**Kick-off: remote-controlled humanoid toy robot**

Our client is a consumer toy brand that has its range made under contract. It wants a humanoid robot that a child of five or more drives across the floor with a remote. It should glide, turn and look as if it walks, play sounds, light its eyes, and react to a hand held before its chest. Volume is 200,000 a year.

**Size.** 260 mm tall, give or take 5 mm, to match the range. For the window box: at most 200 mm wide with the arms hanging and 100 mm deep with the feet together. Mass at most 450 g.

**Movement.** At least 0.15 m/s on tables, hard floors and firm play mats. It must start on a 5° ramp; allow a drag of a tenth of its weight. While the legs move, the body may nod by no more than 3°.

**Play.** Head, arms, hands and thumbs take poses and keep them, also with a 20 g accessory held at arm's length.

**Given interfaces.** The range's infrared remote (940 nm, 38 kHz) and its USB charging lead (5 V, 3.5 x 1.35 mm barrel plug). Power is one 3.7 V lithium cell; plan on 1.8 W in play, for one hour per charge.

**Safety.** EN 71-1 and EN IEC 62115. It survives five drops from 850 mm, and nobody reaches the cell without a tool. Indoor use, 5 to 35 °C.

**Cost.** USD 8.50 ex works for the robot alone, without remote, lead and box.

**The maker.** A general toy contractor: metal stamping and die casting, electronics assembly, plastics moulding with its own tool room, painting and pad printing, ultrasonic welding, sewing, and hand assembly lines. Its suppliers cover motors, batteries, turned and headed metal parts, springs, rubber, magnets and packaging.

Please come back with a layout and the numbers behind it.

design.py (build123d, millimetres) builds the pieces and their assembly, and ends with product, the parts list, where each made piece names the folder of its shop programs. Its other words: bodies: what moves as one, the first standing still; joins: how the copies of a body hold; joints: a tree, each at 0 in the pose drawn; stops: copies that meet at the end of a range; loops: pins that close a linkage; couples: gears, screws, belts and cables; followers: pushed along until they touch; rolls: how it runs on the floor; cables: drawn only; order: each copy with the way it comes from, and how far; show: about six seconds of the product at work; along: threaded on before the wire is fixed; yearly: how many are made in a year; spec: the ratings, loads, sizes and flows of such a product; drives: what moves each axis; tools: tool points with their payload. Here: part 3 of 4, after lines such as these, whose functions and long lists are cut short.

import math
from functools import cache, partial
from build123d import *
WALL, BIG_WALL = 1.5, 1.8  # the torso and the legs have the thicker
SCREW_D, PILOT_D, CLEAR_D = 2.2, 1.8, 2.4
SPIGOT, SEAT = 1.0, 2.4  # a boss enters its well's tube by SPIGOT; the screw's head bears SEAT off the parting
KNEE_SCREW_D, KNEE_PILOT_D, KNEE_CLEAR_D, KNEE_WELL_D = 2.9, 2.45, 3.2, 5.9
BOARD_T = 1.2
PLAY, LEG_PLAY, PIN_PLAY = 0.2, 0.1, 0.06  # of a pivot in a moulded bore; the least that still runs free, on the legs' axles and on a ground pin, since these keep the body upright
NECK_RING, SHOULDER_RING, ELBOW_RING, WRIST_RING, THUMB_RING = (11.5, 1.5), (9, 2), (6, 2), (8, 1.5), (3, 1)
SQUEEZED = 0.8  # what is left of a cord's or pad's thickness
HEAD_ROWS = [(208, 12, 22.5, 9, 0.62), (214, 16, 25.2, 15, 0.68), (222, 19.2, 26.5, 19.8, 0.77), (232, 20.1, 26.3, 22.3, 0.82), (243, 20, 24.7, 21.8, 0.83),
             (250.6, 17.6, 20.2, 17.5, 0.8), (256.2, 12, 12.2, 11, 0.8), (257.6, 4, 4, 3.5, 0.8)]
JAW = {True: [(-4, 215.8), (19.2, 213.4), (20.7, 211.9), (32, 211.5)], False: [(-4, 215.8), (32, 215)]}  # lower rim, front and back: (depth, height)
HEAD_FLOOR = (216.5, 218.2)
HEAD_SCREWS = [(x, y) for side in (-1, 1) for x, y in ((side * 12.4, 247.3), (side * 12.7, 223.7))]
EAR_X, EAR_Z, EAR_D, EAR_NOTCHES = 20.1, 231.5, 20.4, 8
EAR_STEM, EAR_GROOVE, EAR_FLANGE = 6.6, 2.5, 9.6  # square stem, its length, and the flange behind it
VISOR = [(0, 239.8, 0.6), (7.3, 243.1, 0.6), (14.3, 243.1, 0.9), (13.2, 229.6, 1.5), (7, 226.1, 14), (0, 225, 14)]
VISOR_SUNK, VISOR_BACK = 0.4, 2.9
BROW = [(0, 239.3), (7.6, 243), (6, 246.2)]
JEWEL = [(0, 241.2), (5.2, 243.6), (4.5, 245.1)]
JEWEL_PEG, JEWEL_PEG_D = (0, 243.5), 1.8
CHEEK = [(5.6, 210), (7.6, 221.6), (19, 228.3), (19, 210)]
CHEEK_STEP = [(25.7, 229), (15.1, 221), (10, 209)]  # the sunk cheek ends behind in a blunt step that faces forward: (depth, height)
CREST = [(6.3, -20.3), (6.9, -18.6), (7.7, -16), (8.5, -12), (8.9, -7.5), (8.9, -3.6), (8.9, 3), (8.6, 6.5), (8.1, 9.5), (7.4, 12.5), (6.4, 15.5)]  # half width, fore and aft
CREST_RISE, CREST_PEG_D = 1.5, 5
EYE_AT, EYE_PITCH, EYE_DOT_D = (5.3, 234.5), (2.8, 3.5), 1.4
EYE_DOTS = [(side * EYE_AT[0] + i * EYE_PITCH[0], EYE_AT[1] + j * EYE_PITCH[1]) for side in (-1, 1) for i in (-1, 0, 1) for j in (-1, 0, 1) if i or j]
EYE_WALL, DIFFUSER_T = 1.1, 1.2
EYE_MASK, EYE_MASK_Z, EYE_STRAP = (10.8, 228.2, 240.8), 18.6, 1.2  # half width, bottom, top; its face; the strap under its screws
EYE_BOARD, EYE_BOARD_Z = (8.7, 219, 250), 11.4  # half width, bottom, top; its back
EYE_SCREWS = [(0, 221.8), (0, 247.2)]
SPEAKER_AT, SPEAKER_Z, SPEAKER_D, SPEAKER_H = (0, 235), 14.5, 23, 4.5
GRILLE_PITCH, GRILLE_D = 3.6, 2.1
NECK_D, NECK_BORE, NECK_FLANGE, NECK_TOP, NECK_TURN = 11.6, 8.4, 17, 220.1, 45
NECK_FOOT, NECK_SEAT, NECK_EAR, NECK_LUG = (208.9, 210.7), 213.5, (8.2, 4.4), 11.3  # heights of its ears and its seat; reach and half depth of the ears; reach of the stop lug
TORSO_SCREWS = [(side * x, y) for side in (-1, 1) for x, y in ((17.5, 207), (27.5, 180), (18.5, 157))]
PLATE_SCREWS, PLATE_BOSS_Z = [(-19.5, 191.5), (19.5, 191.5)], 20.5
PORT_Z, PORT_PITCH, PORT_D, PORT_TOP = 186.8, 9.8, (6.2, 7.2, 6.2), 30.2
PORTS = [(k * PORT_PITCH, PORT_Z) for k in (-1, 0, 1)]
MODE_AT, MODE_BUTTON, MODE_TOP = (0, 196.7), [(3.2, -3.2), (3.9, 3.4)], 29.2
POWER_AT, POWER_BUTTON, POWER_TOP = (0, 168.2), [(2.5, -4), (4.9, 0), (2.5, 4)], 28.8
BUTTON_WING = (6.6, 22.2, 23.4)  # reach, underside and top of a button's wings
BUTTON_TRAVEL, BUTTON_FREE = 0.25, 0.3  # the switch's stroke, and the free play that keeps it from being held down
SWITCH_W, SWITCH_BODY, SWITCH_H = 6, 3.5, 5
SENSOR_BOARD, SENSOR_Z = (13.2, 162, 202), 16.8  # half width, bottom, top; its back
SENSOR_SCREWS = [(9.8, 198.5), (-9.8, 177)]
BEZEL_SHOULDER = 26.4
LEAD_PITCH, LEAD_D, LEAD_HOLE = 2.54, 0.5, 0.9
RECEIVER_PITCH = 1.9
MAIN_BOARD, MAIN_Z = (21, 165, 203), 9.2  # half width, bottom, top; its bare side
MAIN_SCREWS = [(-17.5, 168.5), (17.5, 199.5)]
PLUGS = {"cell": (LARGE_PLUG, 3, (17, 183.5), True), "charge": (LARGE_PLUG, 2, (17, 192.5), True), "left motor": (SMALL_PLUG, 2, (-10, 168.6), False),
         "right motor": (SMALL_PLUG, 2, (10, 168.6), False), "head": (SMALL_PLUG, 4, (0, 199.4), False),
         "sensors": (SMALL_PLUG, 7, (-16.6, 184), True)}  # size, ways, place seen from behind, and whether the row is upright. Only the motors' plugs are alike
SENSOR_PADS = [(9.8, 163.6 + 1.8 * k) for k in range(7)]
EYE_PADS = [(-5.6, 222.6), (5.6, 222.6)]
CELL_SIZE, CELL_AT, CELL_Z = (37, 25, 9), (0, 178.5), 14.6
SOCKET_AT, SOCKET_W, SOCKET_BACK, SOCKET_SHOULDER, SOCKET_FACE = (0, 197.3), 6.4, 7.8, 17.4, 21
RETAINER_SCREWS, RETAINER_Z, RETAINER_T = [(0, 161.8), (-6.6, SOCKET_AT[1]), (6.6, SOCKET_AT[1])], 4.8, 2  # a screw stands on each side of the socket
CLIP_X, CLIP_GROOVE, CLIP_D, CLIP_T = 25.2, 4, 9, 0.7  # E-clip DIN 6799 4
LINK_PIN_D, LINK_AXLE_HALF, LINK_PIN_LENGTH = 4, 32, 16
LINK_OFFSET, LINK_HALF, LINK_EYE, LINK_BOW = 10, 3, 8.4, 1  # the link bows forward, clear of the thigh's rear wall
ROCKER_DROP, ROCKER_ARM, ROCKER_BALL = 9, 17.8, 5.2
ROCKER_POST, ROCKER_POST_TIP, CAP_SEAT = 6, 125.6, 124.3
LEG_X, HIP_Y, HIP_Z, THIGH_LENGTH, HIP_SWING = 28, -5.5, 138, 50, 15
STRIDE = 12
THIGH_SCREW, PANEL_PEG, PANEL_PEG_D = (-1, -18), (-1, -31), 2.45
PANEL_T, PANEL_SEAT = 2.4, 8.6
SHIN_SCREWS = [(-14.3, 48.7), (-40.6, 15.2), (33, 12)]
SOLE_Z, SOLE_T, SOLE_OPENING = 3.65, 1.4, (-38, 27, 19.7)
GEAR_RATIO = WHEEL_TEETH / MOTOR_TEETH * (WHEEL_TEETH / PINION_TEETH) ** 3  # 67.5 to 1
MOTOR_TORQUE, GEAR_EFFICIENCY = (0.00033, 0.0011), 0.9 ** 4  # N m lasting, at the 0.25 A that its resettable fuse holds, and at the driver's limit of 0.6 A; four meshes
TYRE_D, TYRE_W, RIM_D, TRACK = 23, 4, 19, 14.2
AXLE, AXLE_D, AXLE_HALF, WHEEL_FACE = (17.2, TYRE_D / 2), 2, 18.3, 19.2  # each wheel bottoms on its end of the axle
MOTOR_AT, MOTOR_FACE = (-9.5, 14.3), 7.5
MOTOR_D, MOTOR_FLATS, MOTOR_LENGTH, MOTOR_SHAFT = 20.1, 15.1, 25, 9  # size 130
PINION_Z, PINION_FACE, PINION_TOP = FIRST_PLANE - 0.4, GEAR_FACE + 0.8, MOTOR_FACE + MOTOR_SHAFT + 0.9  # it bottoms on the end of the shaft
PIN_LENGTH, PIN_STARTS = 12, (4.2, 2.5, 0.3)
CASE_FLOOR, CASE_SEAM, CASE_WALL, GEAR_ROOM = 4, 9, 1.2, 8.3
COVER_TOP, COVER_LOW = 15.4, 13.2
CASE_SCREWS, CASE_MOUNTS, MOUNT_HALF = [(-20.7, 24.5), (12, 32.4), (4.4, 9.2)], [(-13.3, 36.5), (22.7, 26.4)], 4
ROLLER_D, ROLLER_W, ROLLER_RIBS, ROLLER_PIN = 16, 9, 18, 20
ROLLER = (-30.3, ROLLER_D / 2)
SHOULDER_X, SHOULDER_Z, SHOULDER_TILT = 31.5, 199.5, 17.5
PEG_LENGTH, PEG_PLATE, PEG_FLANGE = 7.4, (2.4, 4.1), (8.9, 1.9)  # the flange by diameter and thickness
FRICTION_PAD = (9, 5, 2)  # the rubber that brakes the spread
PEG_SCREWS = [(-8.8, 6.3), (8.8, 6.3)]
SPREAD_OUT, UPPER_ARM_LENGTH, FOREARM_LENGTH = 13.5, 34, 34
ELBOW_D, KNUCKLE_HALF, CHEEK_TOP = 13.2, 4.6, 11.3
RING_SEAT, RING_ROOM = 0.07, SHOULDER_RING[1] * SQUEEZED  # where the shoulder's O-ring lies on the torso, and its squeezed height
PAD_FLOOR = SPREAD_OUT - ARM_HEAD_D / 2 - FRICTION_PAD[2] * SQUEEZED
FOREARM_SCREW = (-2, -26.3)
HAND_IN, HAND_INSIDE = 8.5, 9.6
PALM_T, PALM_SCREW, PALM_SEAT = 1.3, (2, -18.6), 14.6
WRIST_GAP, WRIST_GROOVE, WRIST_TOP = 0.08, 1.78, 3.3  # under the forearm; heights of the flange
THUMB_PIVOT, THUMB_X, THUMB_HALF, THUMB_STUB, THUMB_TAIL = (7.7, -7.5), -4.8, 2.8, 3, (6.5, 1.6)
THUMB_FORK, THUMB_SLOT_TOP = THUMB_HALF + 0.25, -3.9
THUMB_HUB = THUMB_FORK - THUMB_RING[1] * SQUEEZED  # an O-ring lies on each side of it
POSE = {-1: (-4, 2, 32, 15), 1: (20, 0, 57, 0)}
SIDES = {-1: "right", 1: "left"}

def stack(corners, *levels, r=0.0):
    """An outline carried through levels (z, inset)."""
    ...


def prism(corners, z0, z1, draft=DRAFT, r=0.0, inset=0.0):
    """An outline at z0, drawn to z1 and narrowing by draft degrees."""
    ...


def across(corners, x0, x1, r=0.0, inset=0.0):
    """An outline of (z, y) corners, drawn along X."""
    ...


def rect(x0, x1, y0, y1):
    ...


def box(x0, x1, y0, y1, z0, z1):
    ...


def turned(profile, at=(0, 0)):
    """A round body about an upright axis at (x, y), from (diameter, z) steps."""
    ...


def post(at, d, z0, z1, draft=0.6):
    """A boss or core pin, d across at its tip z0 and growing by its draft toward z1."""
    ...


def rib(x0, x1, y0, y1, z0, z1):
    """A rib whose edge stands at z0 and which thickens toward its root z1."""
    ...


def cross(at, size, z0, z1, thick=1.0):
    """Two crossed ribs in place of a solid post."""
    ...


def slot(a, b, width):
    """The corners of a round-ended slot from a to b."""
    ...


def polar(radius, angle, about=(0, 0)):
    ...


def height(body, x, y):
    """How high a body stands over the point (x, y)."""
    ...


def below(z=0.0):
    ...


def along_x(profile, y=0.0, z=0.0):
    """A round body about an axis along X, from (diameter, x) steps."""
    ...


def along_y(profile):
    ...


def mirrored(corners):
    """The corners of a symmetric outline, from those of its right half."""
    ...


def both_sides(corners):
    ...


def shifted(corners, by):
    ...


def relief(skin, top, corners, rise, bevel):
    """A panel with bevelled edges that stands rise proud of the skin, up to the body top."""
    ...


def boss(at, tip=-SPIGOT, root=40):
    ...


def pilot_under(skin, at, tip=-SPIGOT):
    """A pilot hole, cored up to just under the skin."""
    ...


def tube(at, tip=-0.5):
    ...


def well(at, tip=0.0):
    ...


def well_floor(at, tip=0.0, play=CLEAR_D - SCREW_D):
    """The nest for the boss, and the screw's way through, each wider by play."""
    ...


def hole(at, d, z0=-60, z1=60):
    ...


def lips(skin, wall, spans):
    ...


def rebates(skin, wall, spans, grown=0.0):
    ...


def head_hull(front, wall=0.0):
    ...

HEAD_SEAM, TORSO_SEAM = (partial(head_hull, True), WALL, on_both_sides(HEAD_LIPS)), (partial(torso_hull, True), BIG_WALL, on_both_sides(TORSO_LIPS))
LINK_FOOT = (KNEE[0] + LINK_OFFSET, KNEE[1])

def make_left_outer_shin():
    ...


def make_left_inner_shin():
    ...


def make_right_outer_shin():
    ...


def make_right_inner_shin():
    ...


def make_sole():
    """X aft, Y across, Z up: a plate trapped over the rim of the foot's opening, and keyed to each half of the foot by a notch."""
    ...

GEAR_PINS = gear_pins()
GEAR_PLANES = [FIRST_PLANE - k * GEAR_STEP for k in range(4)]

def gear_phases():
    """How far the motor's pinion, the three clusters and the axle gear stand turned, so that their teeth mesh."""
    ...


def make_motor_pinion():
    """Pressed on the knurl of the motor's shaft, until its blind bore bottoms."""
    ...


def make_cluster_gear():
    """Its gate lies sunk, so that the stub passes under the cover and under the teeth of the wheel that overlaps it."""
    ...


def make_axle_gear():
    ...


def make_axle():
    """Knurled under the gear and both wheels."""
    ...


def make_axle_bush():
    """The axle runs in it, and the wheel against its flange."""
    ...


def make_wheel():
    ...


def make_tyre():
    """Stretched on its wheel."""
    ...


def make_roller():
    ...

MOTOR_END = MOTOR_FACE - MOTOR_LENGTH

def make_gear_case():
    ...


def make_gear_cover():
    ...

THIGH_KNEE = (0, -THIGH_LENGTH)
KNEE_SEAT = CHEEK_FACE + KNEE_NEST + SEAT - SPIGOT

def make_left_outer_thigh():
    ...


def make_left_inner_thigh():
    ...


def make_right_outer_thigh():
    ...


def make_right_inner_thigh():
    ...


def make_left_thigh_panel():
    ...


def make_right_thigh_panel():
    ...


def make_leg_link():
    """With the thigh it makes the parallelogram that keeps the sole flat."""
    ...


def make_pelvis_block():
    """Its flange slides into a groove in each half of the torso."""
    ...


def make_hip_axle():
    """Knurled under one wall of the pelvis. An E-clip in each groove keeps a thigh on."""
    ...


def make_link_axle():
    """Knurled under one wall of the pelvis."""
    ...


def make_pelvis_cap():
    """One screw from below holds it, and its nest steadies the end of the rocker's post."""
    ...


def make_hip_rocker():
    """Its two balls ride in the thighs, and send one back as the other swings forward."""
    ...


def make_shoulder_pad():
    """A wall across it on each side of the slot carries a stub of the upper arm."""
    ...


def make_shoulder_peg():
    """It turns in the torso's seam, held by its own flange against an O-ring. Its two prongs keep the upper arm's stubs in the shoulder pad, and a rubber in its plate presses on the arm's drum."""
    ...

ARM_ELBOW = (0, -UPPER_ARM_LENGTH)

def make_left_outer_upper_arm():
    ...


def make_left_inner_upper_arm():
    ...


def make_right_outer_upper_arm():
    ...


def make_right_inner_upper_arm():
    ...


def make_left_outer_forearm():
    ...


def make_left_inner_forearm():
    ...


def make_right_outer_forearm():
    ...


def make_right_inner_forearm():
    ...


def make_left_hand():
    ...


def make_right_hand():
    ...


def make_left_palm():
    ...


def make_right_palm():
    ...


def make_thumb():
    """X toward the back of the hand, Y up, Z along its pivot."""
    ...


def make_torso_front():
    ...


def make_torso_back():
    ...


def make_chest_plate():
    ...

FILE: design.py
def make_sensor_bezel():
    """Three black tubes keep the emitters' light from the receiver."""
    board = SENSOR_Z + BOARD_T
    with BuildPart() as bezel:
        add(prism(rect(PORTS[0][0], PORTS[2][0], PORT_Z - 0.7, PORT_Z + 0.7), board, BEZEL_SHOULDER))
        add([turned([(d + 1.5, board), (d + 1.3, BEZEL_SHOULDER), (d + 0.08, BEZEL_SHOULDER), (d, PORT_TOP - 0.3), (d - 0.5, PORT_TOP)], at) for at, d in zip(PORTS, PORT_D)])
        add([turned([(d - 1, board - 1), (d - 1.2, BEZEL_SHOULDER - 1), (d - 2, BEZEL_SHOULDER - 0.6), (d - 2.1, PORT_TOP - 0.5), (d - 1.2, PORT_TOP + 0.1)], at) for at, d in zip(PORTS, PORT_D)], mode=Mode.SUBTRACT)
    return bezel.part


def button(corners, top):
    reach, low, high = BUTTON_WING
    with BuildPart() as cap:
        add([stack(mirrored(corners), (low, 0), (top - 0.5, 0.08), (top, 0.55), r=0.8), prism(rect(-reach, reach, -1.6, 1.6), low, high, r=0.5)])
        add(prism(mirrored(corners), low - 1, top - 1.3, 0.6, 1.2, 1.15), mode=Mode.SUBTRACT)
        add(post((0, 0), 2.2, SENSOR_Z + BOARD_T + SWITCH_H, top - 1))  # it bears on the switch
    return cap.part


def make_mode_button():
    return button(MODE_BUTTON, MODE_TOP)


def make_power_button():
    return button(POWER_BUTTON, POWER_TOP)


def make_cell_retainer():
    """A strap over the cell. A cross on its top backs the charging socket, between two screws."""
    (_, low), _, (x, high) = RETAINER_SCREWS
    plan = mirrored([(4, low - 3.4), (8, low + 7), (8, high - 9), (x + 3.2, high - 4), (x + 3.2, high + 3.6)])
    with BuildPart() as strap:
        add(prism(plan, RETAINER_Z, RETAINER_Z - RETAINER_T, r=1.5))
        add(cross(SOCKET_AT, 5.6, SOCKET_BACK, RETAINER_Z - 0.5, 1.2))
        add([hole(at, CLEAR_D) for at in RETAINER_SCREWS], mode=Mode.SUBTRACT)
    return strap.part


# ---------------------------------------------------------------- Head, in the torso's frame

def jaw_cut(front):
    return across([*JAW[front], (32, 190), (-4, 190)], -40, 40)

def head_notches(front):
    """The jaw's rim, the bore that closes on the neck's O-ring, and the seats of the ears and the crest."""
    bore = NECK_D + 2 * NECK_RING[1] * SQUEEZED
    return [jaw_cut(front), along_y([(bore, 214), (bore, HEAD_FLOOR[1] + 0.5)]), along_y([(CREST_PEG_D, 252), (CREST_PEG_D, 262)]),
            *(prism(rect(side * 15, side * 24, EAR_Z - EAR_STEM / 2, EAR_Z + EAR_STEM / 2), -4, EAR_STEM / 2 + 0.05, 0.55, inset=-0.12) for side in SIDES)]


def head_fittings():
    return [along_x([(EAR_STEM - 1, -EAR_X), (EAR_D - 1.6, 0.13 - EAR_X), (EAR_D - 1.4, -15), (EAR_D - 1.4, 15), (EAR_D - 1.6, EAR_X - 0.13), (EAR_STEM - 1, EAR_X)], EAR_Z)]


def head_ribs():
    """The floor that turns on the neck, and a pad behind each ear."""
    return [rib(-25, 25, *HEAD_FLOOR, -1, 30), *(rib(side * (EAR_X - EAR_GROOVE + 0.25), side * 25, EAR_Z - 5, EAR_Z + 5, -1, 30) for side in SIDES)]


def visor_window(z0, z1, inset=0.0):
    return prism(mirrored(VISOR), z0, z1, 0, inset=inset)


def make_head_front():
    skin, mask = head_hull(True), EYE_BOARD_Z + BOARD_T + EYE_STRAP
    with BuildPart() as room:
        add(head_hull(True, WALL))
        add([*head_ribs(), *map(boss, HEAD_SCREWS), *(boss(at, mask) for at in EYE_SCREWS)], mode=Mode.SUBTRACT)
        add([rib(side * (NECK_LUG - 1.6), side * (NECK_LUG - 0.3), HEAD_FLOOR[1] - 0.5, NECK_TOP, -1, 30) for side in SIDES], mode=Mode.SUBTRACT)  # these stop the neck's lug
    with BuildPart() as cheeks:
        add([prism(cheek, 32, 8, 2, 0.8, -0.4) for cheek in both_sides(CHEEK)])
        add(across([*CHEEK_STEP, (34, CHEEK_STEP[-1][1]), (34, CHEEK_STEP[0][1])], -30, 30), mode=Mode.INTERSECT)
        add(head_hull(True, 0.45), mode=Mode.SUBTRACT)
    with BuildPart() as shell:
        add([skin, *head_fittings(), relief(skin, head_hull(True, -0.5), mirrored(BROW), 0.5, 0.4)])
        add(cheeks.part, mode=Mode.SUBTRACT)
        add(room.part, mode=Mode.SUBTRACT)
        add([below(), *head_notches(True), visor_window(12, 35)], mode=Mode.SUBTRACT)
        add([*(boss(at, root=0) for at in HEAD_SCREWS), *lips(*HEAD_SEAM)])
        add([*(pilot_under(skin, at) for at in HEAD_SCREWS), *(pilot_under(skin, at, mask) for at in EYE_SCREWS), hole(JEWEL_PEG, JEWEL_PEG_D, 18, 30)], mode=Mode.SUBTRACT)
    return shell.part


def grille():
    spots = [(GRILLE_PITCH * (i + j / 2), GRILLE_PITCH * j * math.sin(math.pi / 3)) for i in range(-2, 3) for j in range(-2, 3) if abs(i + j) < 3]
    return [hole(at, GRILLE_D, SPEAKER_Z, 30) for at in shifted(spots, SPEAKER_AT)]


def make_head_back():
    with BuildPart() as room:
        add(head_hull(False, WALL))
        add([*head_ribs(), *map(tube, HEAD_SCREWS)], mode=Mode.SUBTRACT)
        add(post(SPEAKER_AT, SPEAKER_D + 2.4, SPEAKER_Z - 1.6, 30, 1.5) - turned([(SPEAKER_D + 0.45, 10), (SPEAKER_D + 0.2, SPEAKER_Z), (SPEAKER_D - 3, SPEAKER_Z), (SPEAKER_D - 3.9, 31)], SPEAKER_AT), mode=Mode.SUBTRACT)
    with BuildPart() as shell:
        add([head_hull(False), *head_fittings()])
        add(room.part, mode=Mode.SUBTRACT)
        add([below(), *head_notches(False)], mode=Mode.SUBTRACT)
        add([*map(well, HEAD_SCREWS), *map(well_floor, HEAD_SCREWS), *grille(), *rebates(*HEAD_SEAM)], mode=Mode.SUBTRACT)
    return shell.part


def make_neck():
    """Z up. The torso's halves close on its square stem, and the head's on an O-ring in its groove; the wires run through it."""
    half, (low, top), (reach, deep) = NECK_D / 2, NECK_FOOT, NECK_EAR
    beneath, over = HEAD_FLOOR[0] - PLAY, HEAD_FLOOR[1] + PLAY
    with BuildPart() as neck:
        add([prism(rect(-reach, reach, -deep, deep), top, low, r=0.6), stack(rect(-half, half, -half, half), (low, 0.03), (top, 0), (NECK_SEAT + 0.1, 0), r=0.6)])
        add(turned([(NECK_FLANGE - 0.4, NECK_SEAT + 0.05), (NECK_FLANGE - 0.4, beneath), (NECK_D, beneath), (NECK_D, over), (NECK_FLANGE, over), (NECK_FLANGE - 0.06, NECK_TOP)]))
        add(turned([(2 * NECK_LUG, over), (2 * NECK_LUG - 0.06, NECK_TOP)]) & prism([(0, 0), polar(30, NECK_TURN), polar(30, 180 - NECK_TURN)], over - 1, NECK_TOP + 1, 0))
        add(turned([(NECK_BORE + 1, low - 0.1), (NECK_BORE, low + 0.6), (NECK_BORE - 0.2, NECK_TOP - 0.6), (NECK_BORE + 0.8, NECK_TOP + 0.1)]), mode=Mode.SUBTRACT)
    return neck.part


def make_visor():
    with BuildPart() as flange:
        add(head_hull(True, WALL + 0.05))
        add(visor_window(8, 35, -0.7), mode=Mode.INTERSECT)
        add(prism(rect(-10, 10, 220, 250), 8, 35), mode=Mode.INTERSECT)
    with BuildPart() as visor:
        add(head_hull(True, VISOR_SUNK))
        add(visor_window(8, 35, 0.1), mode=Mode.INTERSECT)
        add(flange.part)
        add([head_hull(True, VISOR_BACK), below(15.4)], mode=Mode.SUBTRACT)
    return visor.part


def make_brow_jewel():
    seat = head_hull(True, -0.52)
    with BuildPart() as jewel:
        add(stack(mirrored(JEWEL), (20, 0), (30, 0.2), r=0.5))
        add(head_hull(True, -1.45), mode=Mode.INTERSECT)
        add(seat, mode=Mode.SUBTRACT)
        top = height(seat, *JEWEL_PEG)
        add(hole(JEWEL_PEG, JEWEL_PEG_D - 0.08, top - 1.9, top + 0.5))
    return jewel.part


def crest_body(low, high, grown=0.0):
    """A strip that follows the crown of the head, from low to high above it, with Z up."""
    shells = {True: Plane.XZ.location * head_hull(True), False: Plane.XZ.location * Rot(0, 180, 0) * head_hull(False)}
    sections = []
    for half, y in CREST:
        steep, y = 1 + 0.3 * (y / 22) ** 2, y * (1 + grown / 18)
        curve = lambda wide, rise: Edge.make_spline([(x, y, height(shells[y < 0], abs(x) + 0.01, y) + rise * steep) for x in (-wide, -wide / 2, 0, wide / 2, wide)])
        beneath, over = curve(half + grown, low), curve(half + grown - 0.5, high)
        sections.append(Wire([beneath, Edge.make_line(beneath @ 1, over @ 1), over.reversed(), Edge.make_line(over @ 0, beneath @ 0)]))
    return Solid.make_loft(sections)


@cache
def crest_half(way):
    """The crest parts at the head's seam, ahead of it (-1) and behind it (1), so that each half of the head takes its own part with it."""
    top = HEAD_ROWS[-1][0]
    with BuildPart() as crest:
        add(crest_body(0.22, CREST_RISE))
        add(turned([(CREST_PEG_D - 0.5, top - 3), (CREST_PEG_D - 0.08, top - 2.7), (CREST_PEG_D - 0.06, top + 1.2)]))
        add(hole((0, 0), CREST_PEG_D - 2.4, top - 5, top), mode=Mode.SUBTRACT)
        add(across([(top - 20, way * 0.25), (top + 3, way * 0.02), (top + 3, -way * 40), (top - 20, -way * 40)], -20, 20), mode=Mode.SUBTRACT)
    return crest.part


def make_crest():
    return crest_half(-1)


def make_crest_tail():
    return crest_half(1)


def make_ear_cap():
    """The head's halves close round its square stem."""
    half = EAR_STEM / 2
    with BuildPart() as ear:
        add([prism(rect(-half, half, -half, half), -EAR_GROOVE - 0.5, 0.5, 0, 0.5), turned([(EAR_FLANGE - 0.4, -EAR_GROOVE - 1.2), (EAR_FLANGE, -EAR_GROOVE)])])
        add(turned([(EAR_D, 0), (EAR_D - 0.2, 0.9), (EAR_D - 2, 1.7), (15, 2), (14.4, 1.7), (11, 2.6), (7.6, 3), (7, 3.6), (4.6, 3.8), (4.2, 4.6), (3, 5.3), (1.4, 5.6)]))
        add([Rot(0, 0, 360 * (k + 0.5) / EAR_NOTCHES) * prism(rect(7.3, 9.6, -0.7, 0.7), 3, 1.1, 4) for k in range(EAR_NOTCHES)], mode=Mode.SUBTRACT)
        add(turned([(EAR_STEM - 2.1, -5), (EAR_STEM - 2.3, 1.8), (1.8, 2.6), (1.6, 4)]), mode=Mode.SUBTRACT)
    return ear.part


def make_eye_mask():
    """The lit diffuser shows through its dots. Its two fins hold the visor in its window."""
    half, low, high = EYE_MASK
    base = EYE_BOARD_Z + BOARD_T
    with BuildPart() as fins:
        add([rib(side * (half - 1.4), side * (half - 0.3), low + 3, high - 3.4, 26, base + 2) for side in SIDES])
        add(head_hull(True, VISOR_BACK + 0.03), mode=Mode.INTERSECT)
    with BuildPart() as mask:
        add([prism(rect(-half, half, low, high), base, EYE_MASK_Z, r=2.5), prism(slot(*EYE_SCREWS, 5.4), base, base + EYE_STRAP), fins.part])
        add([prism(rect(-half, half, low, high), base - 1, EYE_MASK_Z - EYE_WALL, r=2.5, inset=EYE_WALL), *(hole(at, EYE_DOT_D) for at in EYE_DOTS), *(hole(at, CLEAR_D) for at in EYE_SCREWS)], mode=Mode.SUBTRACT)
    return mask.part


def make_eye_diffuser():
    """An opal plate that the lamps light evenly, so that every dot glows from any side. It stands on the eye board by two ribs, and the mask holds it down."""
    half, low, high = EYE_MASK
    base, top, inset = EYE_BOARD_Z + BOARD_T, EYE_MASK_Z - EYE_WALL - 0.05, EYE_WALL + 0.2
    with BuildPart() as diffuser:
        add(prism(rect(-half, half, low, high), top - DIFFUSER_T, top, r=2.5, inset=inset))
        add([rib(-EYE_AT[0], EYE_AT[0], y + way * (inset + 0.1), y + way * (inset + 1.2), base, top - 0.5) for y, way in ((low, 1), (high, -1))])
    return diffuser.part


# ---------------------------------------------------------------- Boards, each about its own middle, parts on top

def middle(board):
    return (board[1] + board[2]) / 2


def pins(at, count, pitch, upright=False):
    steps = [pitch * (k - (count - 1) / 2) for k in range(count)]
    return [(at[0], at[1] + step) if upright else (at[0] + step, at[1]) for step in steps]

PORT_LEADS = [pins(PORTS[0], 2, LEAD_PITCH), pins(PORTS[1], 3, RECEIVER_PITCH), pins(PORTS[2], 2, LEAD_PITCH)]


def bare_board(board, screws, leads):
    half, low, high = board
    with BuildPart() as pcb:
        with BuildSketch():
            RectangleRounded(2 * half, high - low, 1.5)
            with Locations(*shifted(screws, (0, -middle(board)))):
                Circle(CLEAR_D / 2, mode=Mode.SUBTRACT)
            if leads:
                with Locations(*shifted(leads, (0, -middle(board)))):
                    Circle(LEAD_HOLE / 2, mode=Mode.SUBTRACT)
        extrude(amount=BOARD_T)
    return pcb.part


def make_main_board():
    return bare_board(MAIN_BOARD, [(-x, y) for x, y in MAIN_SCREWS], [])


def make_sensor_board():
    return bare_board(SENSOR_BOARD, SENSOR_SCREWS, [*SENSOR_PADS, *(at for leads in PORT_LEADS for at in leads)])


def make_eye_board():
    return bare_board(EYE_BOARD, EYE_SCREWS, EYE_PADS)


# ---------------------------------------------------------------- Bought parts

def tapping_screw(length, d=SCREW_D):
    head, brim, top = 1.9 * d, 0.48 * d, 0.83 * d
    with BuildPart() as screw:
        add(turned([(0.2 * d, -length), (d, 0.8 * d - length), (d, 0), (head, 0), (head, brim), (1.25 * d, top)]))
        with Locations((0, 0, top)):
            Box(d, 0.5, 1.9, mode=Mode.SUBTRACT)
            Box(0.5, d, 1.9, mode=Mode.SUBTRACT)
    return screw.part


def make_screw():
    return tapping_screw(8)


def make_short_screw():
    return tapping_screw(6.5)


def make_knee_screw():
    return tapping_screw(9.5, KNEE_SCREW_D)


def dowel(d, length):
    with BuildPart() as pin:
        Cylinder(d / 2, length, align=(Align.CENTER, Align.CENTER, Align.MIN))
        chamfer(pin.edges().filter_by(GeomType.CIRCLE), 0.2)
    return pin.part


def make_gear_pin():
    return dowel(AXLE_D, PIN_LENGTH)


def make_roller_pin():
    return dowel(AXLE_D, ROLLER_PIN)


def make_link_pin():
    return dowel(LINK_PIN_D, LINK_PIN_LENGTH)

MOTOR_TAB_X = 0.33 * MOTOR_D


def make_motor():
    with BuildPart() as motor:
        for less, top, length in ((0, 0, MOTOR_LENGTH - 5), (1, 5 - MOTOR_LENGTH, 5)):  # can and end cap
            with BuildSketch(Plane.XY.offset(top)):
                Circle((MOTOR_D - less) / 2)
                Rectangle(MOTOR_D + 1, MOTOR_FLATS - less, mode=Mode.INTERSECT)
            extrude(amount=-length)
        add([hole((0, 0), 6.1, -MOTOR_LENGTH - 1.5, 1.6), *(box(x - 0.2, x + 0.2, -1, 1, -MOTOR_LENGTH - 3, -MOTOR_LENGTH) for x in (-MOTOR_TAB_X, MOTOR_TAB_X))])
        add(hole((0, 0), AXLE_D + 0.04, -2.6, 2), mode=Mode.SUBTRACT)
    return motor.part


def make_motor_shaft():
    with BuildPart() as shaft:
        add(turned([(AXLE_D, -2.5), (AXLE_D, MOTOR_SHAFT - 0.2), (AXLE_D - 0.4, MOTOR_SHAFT)]))
    return shaft.part


def make_motor_capacitor():
    """Its legs are soldered to the motor's terminals."""
    with BuildPart() as capacitor:
        add(turned([(3, -0.7), (4, -0.3), (4, 0.3), (3, 0.7)], (0, 5)))
        add([along_x([(LEAD_D, -MOTOR_TAB_X - 0.1), (LEAD_D, MOTOR_TAB_X + 0.1)], 4.5), *(box(x - 0.2, x + 0.2, 1, 4.8, -0.3, 0.3) for x in (-MOTOR_TAB_X, MOTOR_TAB_X))])
    return capacitor.part


def make_cell():
    long, wide, thick = CELL_SIZE
    with BuildPart() as cell:
        Box(long, wide, thick, align=(Align.CENTER, Align.CENTER, Align.MAX))
        fillet(cell.edges().filter_by(Axis.X), 1.8)
    return cell.part


def make_cell_pad():
    with BuildPart() as pad:
        Box(16, 18, 1.1, align=(Align.CENTER, Align.CENTER, Align.MIN))
    return pad.part


def o_ring(bore, cord):
    with BuildPart() as ring:
        Torus((bore + cord) / 2, cord / 2)
    return ring.part


def make_hip_clip():
    with BuildPart() as clip:
        with BuildSketch():
            Circle(CLIP_D / 2)
            Circle(CLIP_GROOVE / 2, mode=Mode.SUBTRACT)
            with Locations((CLIP_D / 2, 0)):
                Rectangle(CLIP_D, 0.83 * CLIP_GROOVE, mode=Mode.SUBTRACT)
        extrude(amount=CLIP_T)
    return clip.part


def make_friction_pad():
    with BuildPart() as pad:
        Box(*FRICTION_PAD, align=(Align.CENTER, Align.CENTER, Align.MIN))
    return pad.part


def make_speaker():
    with BuildPart() as speaker:
        add(turned([(11, -SPEAKER_H), (11.5, -2.7), (17, -2.7), (SPEAKER_D - 4, -1), (SPEAKER_D, -1), (SPEAKER_D, 0), (SPEAKER_D - 3.2, 0), (8, -1.4), (4, -0.7)]))
        add(box(-2.4, 2.4, -8.2, -6, -3.4, -2.5))  # terminals
    return speaker.part


def make_charging_socket():
    """For the 3.5 x 1.35 mm barrel plug of the USB lead."""
    half, back = SOCKET_W / 2, SOCKET_BACK - SOCKET_SHOULDER
    with BuildPart() as socket:
        add([box(-half, half, -half, half, back, 0), hole((0, 0), 5.4, -1, SOCKET_FACE - SOCKET_SHOULDER)])
        add([box(x - 0.5, x + 0.5, half - 1, half + 2, back + 1.6, back + 1.9) for x in (-1.5, 1.5)])  # solder lugs
        add(hole((0, 0), 3.9, SOCKET_FACE - SOCKET_SHOULDER - 8.5, 5) - hole((0, 0), 1.3, -10, 1.5), mode=Mode.SUBTRACT)
    return socket.part


def make_emitter():
    with BuildPart() as led:
        add(turned([(3.8, 4.4), (3.8, 5.4), (3, 5.4), (3, 9.1)]))
        with Locations((0, 0, 9.1)):
            Sphere(1.48)
        add([hole(at, LEAD_D, -2.2, 4.5) for at in pins((0, 0), 2, LEAD_PITCH)])
    return led.part


def make_receiver():
    with BuildPart() as receiver:
        add(turned([(5.4, 3), (5.4, 6.8), (4.4, 6.8), (4.4, 8.4)]))
        with Locations((0, 0, 8.4)):
            Sphere(2.18)
        add([hole(at, LEAD_D, -2.2, 3.1) for at in pins((0, 0), 3, RECEIVER_PITCH)])
    return receiver.part


def make_switch():
    half = SWITCH_W / 2
    with BuildPart() as switch:
        add([box(-half, half, -half, half, 0, SWITCH_BODY), *(box(-4.5, 4.5, y - 0.35, y + 0.35, 0, 0.3) for y in (-2.25, 2.25))])
        add([hole((0, 0), 3.7, SWITCH_BODY - 0.8, 5), box(-2.05, 2.05, -2.05, 2.05, SWITCH_BODY - 0.8 - BUTTON_TRAVEL, SWITCH_BODY - 0.28)], mode=Mode.SUBTRACT)
    return switch.part


def make_switch_plunger():
    with BuildPart() as plunger:
        add([box(-2, 2, -2, 2, SWITCH_BODY - 0.8, SWITCH_BODY - 0.3), turned([(3.5, SWITCH_BODY - 0.5), (3.5, SWITCH_H - 0.15), (3.2, SWITCH_H)])])
    return plunger.part


def wire_socket(name):
    (pitch, top, _), ways, *_ = PLUGS[name]
    half, deep = pitch * (ways - 1) / 2 + 0.5 * pitch + 1, 0.7 * pitch + 0.8
    with BuildPart() as socket:
        add(box(-half, half, -deep, deep, 0, top))
        add([box(0.55 - half, half - 0.55, 0.55 - deep, deep - 0.55, 1, top + 1), box(-0.55, 0.55, 0, deep + 1, 2, top + 1)], mode=Mode.SUBTRACT)
    return socket.part


def wire_plug(name):
    (pitch, _, top), ways, *_ = PLUGS[name]
    half, deep = pitch * (ways - 1) / 2 + 0.5 * pitch + 0.45, 0.7 * pitch + 0.27
    with BuildPart() as plug:
        add([box(-half, half, -deep, deep, 1, top), box(-0.5, 0.5, 0, deep + 0.43, 2.1, top)])
    return plug.part


# ---------------------------------------------------------------- Where the pieces stand

ROBOT, FRONT = Location(), Plane.XZ.location
BACK = FRONT * Rot(0, 180, 0)
FLIP = Rot(180, 0, 0)
MAIN = BACK * Pos(0, 0, BOARD_T - MAIN_Z)  # the side of the main board that carries its parts
SENSORS = FRONT * Pos(0, 0, SENSOR_Z + BOARD_T)


def shoulder(side):
    return Pos(side * SHOULDER_X, 0, SHOULDER_Z) * Rot(0, -side * SHOULDER_TILT, 0) * Plane.YZ.location * Rot(0, 0, -POSE[side][0])


def upper_arm(side):
    return shoulder(side) * Pos(0, 0, side * SPREAD_OUT) * Rot(-side * POSE[side][1], 0, 0)


def forearm(side):
    return upper_arm(side) * Pos(*ARM_ELBOW) * Rot(0, 0, -POSE[side][2])


def wrist(side):
    return forearm(side) * Pos(0, -FOREARM_LENGTH - WRIST_GAP, -side * HAND_IN)


def thumb_pivot(side):
    return wrist(side) * Pos(THUMB_X, THUMB_PIVOT[1], side * THUMB_PIVOT[0]) * Rot(0, -side * 90, 0) * Rot(0, 0, -POSE[side][3])


def hip(side, behind=0.0):
    return Pos(side * LEG_X, HIP_Y + behind, HIP_Z) * Plane.YZ.location * Rot(0, 0, side * STRIDE)


def shin(side):
    return Pos(side * LEG_X, side * THIGH_LENGTH * math.sin(math.radians(STRIDE)), 0) * Plane.YZ.location


def seated(frame, at, z, way=1):
    """The place of a part that stands z off a frame's parting, on the side way, and faces that way."""
    return frame * Pos(*at, way * z) * (FLIP if way < 0 else Location())


def plug_place(name):
    *_, at, upright = PLUGS[name]
    return MAIN * Pos(*at) * Rot(0, 0, 90 * upright)

ROCKER_TURN = math.degrees(math.asin(ROCKER_DROP * math.tan(math.radians(STRIDE)) / ROCKER_ARM))
PHASES = gear_phases()
MOTOR_PLUGS = ["left motor", "right motor"]

SCREWS = {"torso": [seated(BACK, at, SEAT) for at in TORSO_SCREWS], "head": [seated(BACK, at, SEAT) for at in HEAD_SCREWS], "pelvis": [Pos(0, HIP_Y, CAP_SEAT) * FLIP],
          "eyes": [seated(FRONT, at, -EYE_BOARD_Z, -1) for at in EYE_SCREWS], "retainer": [seated(BACK, at, RETAINER_T - RETAINER_Z, -1) for at in RETAINER_SCREWS]}
SHORT_SCREWS = {"sensors": [seated(FRONT, at, -SENSOR_Z, -1) for at in SENSOR_SCREWS],
                "main": [seated(FRONT, at, BOARD_T - MAIN_Z, -1) for at in MAIN_SCREWS], "plate": [seated(FRONT, at, 1.4 - PLATE_BOSS_Z, -1) for at in PLATE_SCREWS]}
KNEE_SCREWS = {}
for s, name in SIDES.items():
    SCREWS |= {f"{name} shin": [seated(shin(s), at, SEAT, -s) for at in SHIN_SCREWS], f"{name} thigh": [seated(hip(s), THIGH_SCREW, SEAT, s)],
               f"{name} forearm": [seated(forearm(s), (0, 0), KNUCKLE_HALF + SEAT, -s), seated(forearm(s), FOREARM_SCREW, SEAT, -s)]}
    SHORT_SCREWS |= {f"{name} case": [seated(shin(s), at, CASE_SEAM + 1.4) for at in CASE_SCREWS], f"{name} panel": [seated(hip(s), (0, 0), PANEL_SEAT, s)],
                     f"{name} peg": [seated(shoulder(s), at, -PEG_PLATE[0], -s) for at in PEG_SCREWS], f"{name} upper arm": [seated(upper_arm(s), (0, 0), SEAT, -s)],
                     f"{name} palm": [seated(wrist(s), PALM_SCREW, -PALM_SEAT, -s)]}
    KNEE_SCREWS |= {f"{name} knee": [seated(hip(s), THIGH_KNEE, KNEE_SEAT, -s)]}


def every(table):
    return [place for places in table.values() for place in places]


if __name__ == "__main__":
    screw, short_screw, knee_screw, gear_pin, roller_pin = make_screw(), make_short_screw(), make_knee_screw(), make_gear_pin(), make_roller_pin()
    ear_cap, shoulder_pad, thumb, leg_link, sole = make_ear_cap(), make_shoulder_pad(), make_thumb(), make_leg_link(), make_sole()
    gear_case, gear_cover, motor, motor_shaft, capacitor = make_gear_case(), make_gear_cover(), make_motor(), make_motor_shaft(), make_motor_capacitor()
    motor_pinion, cluster_gear, axle_gear, axle, wheel, tyre, roller = make_motor_pinion(), make_cluster_gear(), make_axle_gear(), make_axle(), make_wheel(), make_tyre(), make_roller()
    emitter, switch, plunger, socket, plug = make_emitter(), make_switch(), make_switch_plunger(), wire_socket(MOTOR_PLUGS[0]), wire_plug(MOTOR_PLUGS[0])
    shoulder_peg, axle_bush, hip_clip, link_pin, friction_pad = make_shoulder_peg(), make_axle_bush(), make_hip_clip(), make_link_pin(), make_friction_pad()
    neck_ring, shoulder_ring, elbow_ring, wrist_ring, thumb_ring = (o_ring(*size) for size in (NECK_RING, SHOULDER_RING, ELBOW_RING, WRIST_RING, THUMB_RING))
    assembly = Compound(children=[
        FRONT * make_torso_front(),  # Torso front-1
        BACK * make_torso_back(),  # Torso back-1
        FRONT * make_chest_plate(),  # Chest plate-1
        FRONT * make_sensor_bezel(),  # Sensor bezel-1
        FRONT * Pos(*MODE_AT) * make_mode_button(),  # Mode button-1
        FRONT * Pos(*POWER_AT) * make_power_button(),  # Power button-1
        FRONT * Pos(0, middle(SENSOR_BOARD), SENSOR_Z) * make_sensor_board(),  # Sensor board-1
        *[SENSORS * Pos(*at) * emitter for at in PORTS[::2]],  # Emitter
        SENSORS * Pos(*PORTS[1]) * make_receiver(),  # Receiver-1
        *[SENSORS * Pos(*at) * switch for at in (MODE_AT, POWER_AT)],  # Switch
        *[SENSORS * Pos(*at) * plunger for at in (MODE_AT, POWER_AT)],  # Switch plunger
        MAIN * Pos(0, middle(MAIN_BOARD), -BOARD_T) * make_main_board(),  # Main board-1
        *[plug_place(name) * socket for name in MOTOR_PLUGS],  # Socket
        *[plug_place(name) * plug for name in MOTOR_PLUGS],  # Plug
        plug_place("cell") * wire_socket("cell"),  # Cell socket-1
        plug_place("cell") * wire_plug("cell"),  # Cell plug-1
        plug_place("charge") * wire_socket("charge"),  # Charge lead socket-1
        plug_place("charge") * wire_plug("charge"),  # Charge lead plug-1
        plug_place("head") * wire_socket("head"),  # Head socket-1
        plug_place("head") * wire_plug("head"),  # Head plug-1
        plug_place("sensors") * wire_socket("sensors"),  # Sensor socket-1
        plug_place("sensors") * wire_plug("sensors"),  # Sensor plug-1
        BACK * Pos(*CELL_AT, CELL_Z) * make_cell(),  # Cell-1
        BACK * Pos(*CELL_AT, RETAINER_Z) * make_cell_pad(),  # Cell pad-1
        BACK * make_cell_retainer(),  # Cell retainer-1
        BACK * Pos(*SOCKET_AT, SOCKET_SHOULDER) * make_charging_socket(),  # Charging socket-1
        Location() * make_neck(),  # Neck-1
        Pos(0, 0, sum(HEAD_FLOOR) / 2) * neck_ring,  # Neck ring-1
        FRONT * make_head_front(),  # Head front-1
        BACK * make_head_back(),  # Head back-1
        FRONT * make_visor(),  # Visor-1
        FRONT * make_brow_jewel(),  # Brow jewel-1
        Location() * make_crest(),  # Crest-1
        Location() * make_crest_tail(),  # Crest tail-1
        *[Pos(s * (EAR_X + 0.1), 0, EAR_Z) * Rot(0, s * 90, 0) * ear_cap for s in SIDES],  # Ear cap
        FRONT * make_eye_mask(),  # Eye mask-1
        FRONT * make_eye_diffuser(),  # Eye diffuser-1
        FRONT * Pos(0, middle(EYE_BOARD), EYE_BOARD_Z) * make_eye_board(),  # Eye board-1
        BACK * Pos(*SPEAKER_AT, SPEAKER_Z) * make_speaker(),  # Speaker-1
        *[shoulder(s) * Rot(0, 90 - s * 90, 0) * shoulder_pad for s in SIDES],  # Shoulder pad
        *[shoulder(s) * Rot(0, 90 - s * 90, 0) * shoulder_peg for s in SIDES],  # Shoulder peg
        *[seated(shoulder(s), (0, 0), RING_SEAT + RING_ROOM / 2, s) * shoulder_ring for s in SIDES],  # Shoulder ring
        *[seated(shoulder(s), (0, 0), PAD_FLOOR, s) * friction_pad for s in SIDES],  # Friction pad
        upper_arm(-1) * make_right_outer_upper_arm(),  # Right outer upper arm-1
        upper_arm(-1) * make_right_inner_upper_arm(),  # Right inner upper arm-1
        upper_arm(1) * make_left_outer_upper_arm(),  # Left outer upper arm-1
        upper_arm(1) * make_left_inner_upper_arm(),  # Left inner upper arm-1
        *[upper_arm(s) * Pos(*ARM_ELBOW) * elbow_ring for s in SIDES],  # Elbow ring
        forearm(-1) * make_right_outer_forearm(),  # Right outer forearm-1
        forearm(-1) * make_right_inner_forearm(),  # Right inner forearm-1
        forearm(1) * make_left_outer_forearm(),  # Left outer forearm-1
        forearm(1) * make_left_inner_forearm(),  # Left inner forearm-1
        wrist(-1) * make_right_hand(),  # Right hand-1
        wrist(1) * make_left_hand(),  # Left hand-1
        wrist(-1) * make_right_palm(),  # Right palm-1
        wrist(1) * make_left_palm(),  # Left palm-1
        *[wrist(s) * Pos(0, WRIST_GROOVE / 2, s * HAND_IN) * Rot(90, 0, 0) * wrist_ring for s in SIDES],  # Wrist ring
        *[thumb_pivot(s) * thumb for s in SIDES],  # Thumb
        *[seated(thumb_pivot(s), (0, 0), (THUMB_HUB + THUMB_FORK) / 2, way) * thumb_ring for s in SIDES for way in SIDES],  # Thumb ring
        Location() * make_pelvis_block(),  # Pelvis block-1
        Pos(0, HIP_Y, HIP_Z) * Rot(0, 90, 0) * make_hip_axle(),  # Hip axle-1

        Pos(0, HIP_Y + LINK_OFFSET, HIP_Z) * Rot(0, 90, 0) * make_link_axle(),  # Link axle-1
        *[seated(hip(s) * Rot(0, 0, 90), (0, 0), CLIP_X + 0.02 - LEG_X, s) * hip_clip for s in SIDES],  # Hip clip
        Location() * make_pelvis_cap(),  # Pelvis cap-1
        Pos(0, HIP_Y, HIP_Z - ROCKER_DROP) * Rot(0, 0, ROCKER_TURN) * make_hip_rocker(),  # Hip rocker-1
        hip(-1) * make_right_outer_thigh(),  # Right outer thigh-1
        hip(-1) * make_right_inner_thigh(),  # Right inner thigh-1
        hip(1) * make_left_outer_thigh(),  # Left outer thigh-1
        hip(1) * make_left_inner_thigh(),  # Left inner thigh-1
        hip(-1) * make_right_thigh_panel(),  # Right thigh panel-1
        hip(1) * make_left_thigh_panel(),  # Left thigh panel-1
        *[hip(s, LINK_OFFSET) * leg_link for s in SIDES],  # Leg link
        *[shin(s) * Pos(*LINK_FOOT, -LINK_PIN_LENGTH / 2) * link_pin for s in SIDES],  # Link pin
        shin(-1) * make_right_outer_shin(),  # Right outer shin-1
        shin(-1) * make_right_inner_shin(),  # Right inner shin-1
        shin(1) * make_left_outer_shin(),  # Left outer shin-1
        shin(1) * make_left_inner_shin(),  # Left inner shin-1
        *[shin(s) * Pos(0, SOLE_Z) * Rot(-90, 0, 0) * sole for s in SIDES],  # Sole
        *[shin(s) * gear_case for s in SIDES],  # Gear case
        *[shin(s) * gear_cover for s in SIDES],  # Gear cover
        *[shin(s) * Pos(*MOTOR_AT, MOTOR_FACE) * motor for s in SIDES],  # Motor
        *[shin(s) * Pos(*MOTOR_AT, MOTOR_FACE) * motor_shaft for s in SIDES],  # Motor shaft
        *[shin(s) * Pos(*MOTOR_AT, MOTOR_END - 2.3) * capacitor for s in SIDES],  # Motor capacitor
        *[shin(s) * Pos(*MOTOR_AT, PINION_Z) * motor_pinion for s in SIDES],  # Motor pinion
        *[shin(s) * Pos(*at, z) * gear_pin for s in SIDES for at, z in zip(GEAR_PINS, PIN_STARTS)],  # Gear pin
        *[shin(s) * Pos(*at, z) * Rot(0, 0, turn) * cluster_gear for s in SIDES for at, z, turn in zip(GEAR_PINS, GEAR_PLANES, PHASES[1:])],  # Cluster gear
        *[shin(s) * Pos(*AXLE, GEAR_PLANES[3]) * Rot(0, 0, PHASES[4]) * axle_gear for s in SIDES],  # Axle gear
        *[shin(s) * Pos(*AXLE) * axle for s in SIDES],  # Axle
        *[seated(shin(s), AXLE, COVER_LOW, way) * axle_bush for s in SIDES for way in SIDES],  # Axle bush
        *[seated(shin(s), AXLE, TRACK, way) * wheel for s in SIDES for way in SIDES],  # Wheel
        *[seated(shin(s), AXLE, WHEEL_FACE - TYRE_W, way) * tyre for s in SIDES for way in SIDES],  # Tyre
        *[shin(s) * Pos(*ROLLER) * roller for s in SIDES],  # Roller
        *[shin(s) * Pos(*ROLLER, -ROLLER_PIN / 2) * roller_pin for s in SIDES],  # Roller pin
        *[place * screw for place in every(SCREWS)],  # Screw
        *[place * short_screw for place in every(SHORT_SCREWS)],  # Short screw
        *[place * knee_screw for place in every(KNEE_SCREWS)],  # Knee screw
    ])


# ---------------------------------------------------------------- The product

WHITE, BLUE, BLACK, NATURAL = "#f3f1f6 plastic", "#74aee2 plastic", "#111113 plastic", "#ecebe4 plastic"
POM = "acetal (POM)"
HANDED = ["outer upper arm", "inner upper arm", "outer forearm", "inner forearm", "hand", "outer thigh", "inner thigh", "outer shin", "inner shin"]
MADE = {
    ("ABS", WHITE): ["Head front", "Head back", "Torso front", "Torso back", "Pelvis block", "Pelvis cap", "Sole", "Cell retainer", "Wheel",
                     *(f"{side} {part}" for side in ("Left", "Right") for part in HANDED)],
    ("ABS", BLUE): ["Crest", "Crest tail", "Brow jewel", "Ear cap", "Mode button", "Power button", "Shoulder pad", "Left palm", "Right palm", "Left thigh panel", "Right thigh panel"],
    ("ABS", BLACK): ["Sensor bezel", "Eye mask", "Gear case", "Gear cover"],
    ("ABS", "#c9cbd1 silver paint"): ["Chest plate"],
    ("PC", "#0c0c0e smoked plastic"): ["Visor"],
    ("PC", "#f6f6f2 translucent plastic"): ["Eye diffuser"],
    (POM, NATURAL): ["Neck", "Shoulder peg", "Hip rocker", "Leg link", "Motor pinion", "Cluster gear", "Axle gear", "Axle bush", "Roller"],
    (POM, BLUE): ["Thumb"],
    ("TPE", "black rubber"): ["Tyre"],
    ("FR4", "green"): ["Main board", "Sensor board", "Eye board"],
    ("cold-heading steel C10C", "nickel"): ["Axle"],
    ("bolt steel 23MnB4", "zinc steel"): ["Hip axle", "Link axle"]}
MOTOR_NAME, SWITCH_NAME = "small brushed DC motor 130 with knurled shaft, 3.7 V, 13000 rpm, 0.75 A stalled", "tactile switch 6 x 6 x 5, surface mount, 1.6 N"


def bought(name, material, finish, grams, **more):
    return {"bought": name, "material": material, "finish": finish, "grams": grams, **more}


def screws(*keys):
    """The names of the screws that stand under these keys."""
    return [f"{kind}-{k + 1}" for kind, table in (("Screw", SCREWS), ("Short screw", SHORT_SCREWS), ("Knee screw", KNEE_SCREWS))
            for k, key in enumerate(key for key, places in table.items() for _ in places) if key in keys]


def spot(frame, *at):
    return [round(v, 3) for v in (frame * Pos(*at)).position]


def way(frame, *along):
    return [round(v, 5) for v in (frame * Pos(*along)).position - frame.position]


def hinge(name, on, moves, at, axis, span=None, now=0, **more):
    return {"name": name, "type": "hinge", "on": on, "moves": moves, "at": at, "axis": axis, **({"range": [end - now for end in span]} if span else {}), **more}


def put(copies, source=None, travel=30):
    return {"put": [copies] if isinstance(copies, str) else list(copies), **({"from": source, "travel": travel} if source else {})}


def group(name, *steps):
    return {"group": name, "steps": list(steps)}

AHEAD, BEHIND, UP, DOWN, LEFT, RIGHT = [0, -1, 0], [0, 1, 0], [0, 0, 1], [0, 0, -1], [1, 0, 0], [-1, 0, 0]
CONNECTORS = {"Cell": "cell", "Charge lead": "charge", "Head": "head", "Sensor": "sensors"}
SOCKETS, PLUG_COPIES = ([f"{part.capitalize()}-1", f"{part.capitalize()}-2", *(f"{name} {part}-1" for name in CONNECTORS)] for part in ("socket", "plug"))
PORT_PARTS = ["Emitter-1", "Receiver-1", "Emitter-2"]

bodies = {"right shin": [],
          "torso": ["Torso front-1", "Torso back-1", "Chest plate-1", "Sensor bezel-1", "Sensor board-1", *PORT_PARTS, "Switch-1", "Switch-2", "Main board-1", *SOCKETS, *PLUG_COPIES,
                    "Cell-1", "Cell pad-1", "Cell retainer-1", "Charging socket-1", "Neck-1", "Neck ring-1", "Pelvis block-1", "Pelvis cap-1", "Hip axle-1", "Link axle-1", "Hip clip-1", "Hip clip-2",
                    *screws("torso", "pelvis", "sensors", "main", "plate", "retainer")],
          "rocker": ["Hip rocker-1"], "mode button": ["Mode button-1"], "mode switch": ["Switch plunger-1"], "power button": ["Power button-1"], "power switch": ["Switch plunger-2"],
          "head": ["Head front-1", "Head back-1", "Visor-1", "Brow jewel-1", "Crest-1", "Crest tail-1", "Ear cap-1", "Ear cap-2", "Eye mask-1", "Eye diffuser-1", "Eye board-1", "Speaker-1", *screws("head", "eyes")]}
joins = [["Brow jewel-1", "Head front-1", "glue"], ["Crest-1", "Head front-1", "glue"], ["Crest tail-1", "Head back-1", "glue"], ["Hip axle-1", "Pelvis block-1", "press"],
         ["Link axle-1", "Pelvis block-1", "press"], ["Speaker-1", "Head back-1", "glue"], ["Cell pad-1", "Cell retainer-1", "glue"], *([part, "Sensor board-1", "solder"] for part in (*PORT_PARTS, "Switch-1", "Switch-2")),
         *([socket, "Main board-1", "solder"] for socket in SOCKETS), *([plug, socket, "press"] for plug, socket in zip(PLUG_COPIES, SOCKETS))]  # a plug holds by its contacts and a friction latch
joints = [hinge("neck", "torso", "head", [0, 0, HEAD_FLOOR[0]], UP, (-NECK_TURN, NECK_TURN), holds_by=["Neck ring-1", "Head front-1"]),
          hinge("rocker", "torso", "rocker", [0, HIP_Y, HIP_Z - ROCKER_DROP], UP),
          *({"name": f"{name} {part}", "type": "slide", "on": "torso", "moves": f"{name} {part}", "at": spot(SENSORS, *at, SWITCH_H), "axis": BEHIND, "range": [start, BUTTON_TRAVEL]}
            for name, at in (("mode", MODE_AT), ("power", POWER_AT)) for part, start in (("button", -BUTTON_FREE), ("switch", 0)))]
stops = [{"joint": "neck", "at": end, "between": ["Head front-1", "Neck-1"]} for end in (-NECK_TURN, NECK_TURN)]
followers = [{"joint": f"{name} switch", "between": [f"Switch plunger-{k}", f"{name.capitalize()} button-1"], "toward": -1} for k, name in enumerate(("mode", "power"), 1)]
EAR_CLEAR = 8  # overhead, an arm passes the ear when it is spread so far
RATED, PEAK = (round(torque * GEAR_RATIO * GEAR_EFFICIENCY, 3) for torque in MOTOR_TORQUE)
loops, couples, drives, tools, wheels, limb_groups = [], [], [], [], [], []
leg_steps = [put("Pelvis block-1"), put("Hip rocker-1", DOWN, 15), put("Pelvis cap-1", DOWN), put(screws("pelvis"), DOWN), put(["Hip axle-1", "Link axle-1"], LEFT, 55)]
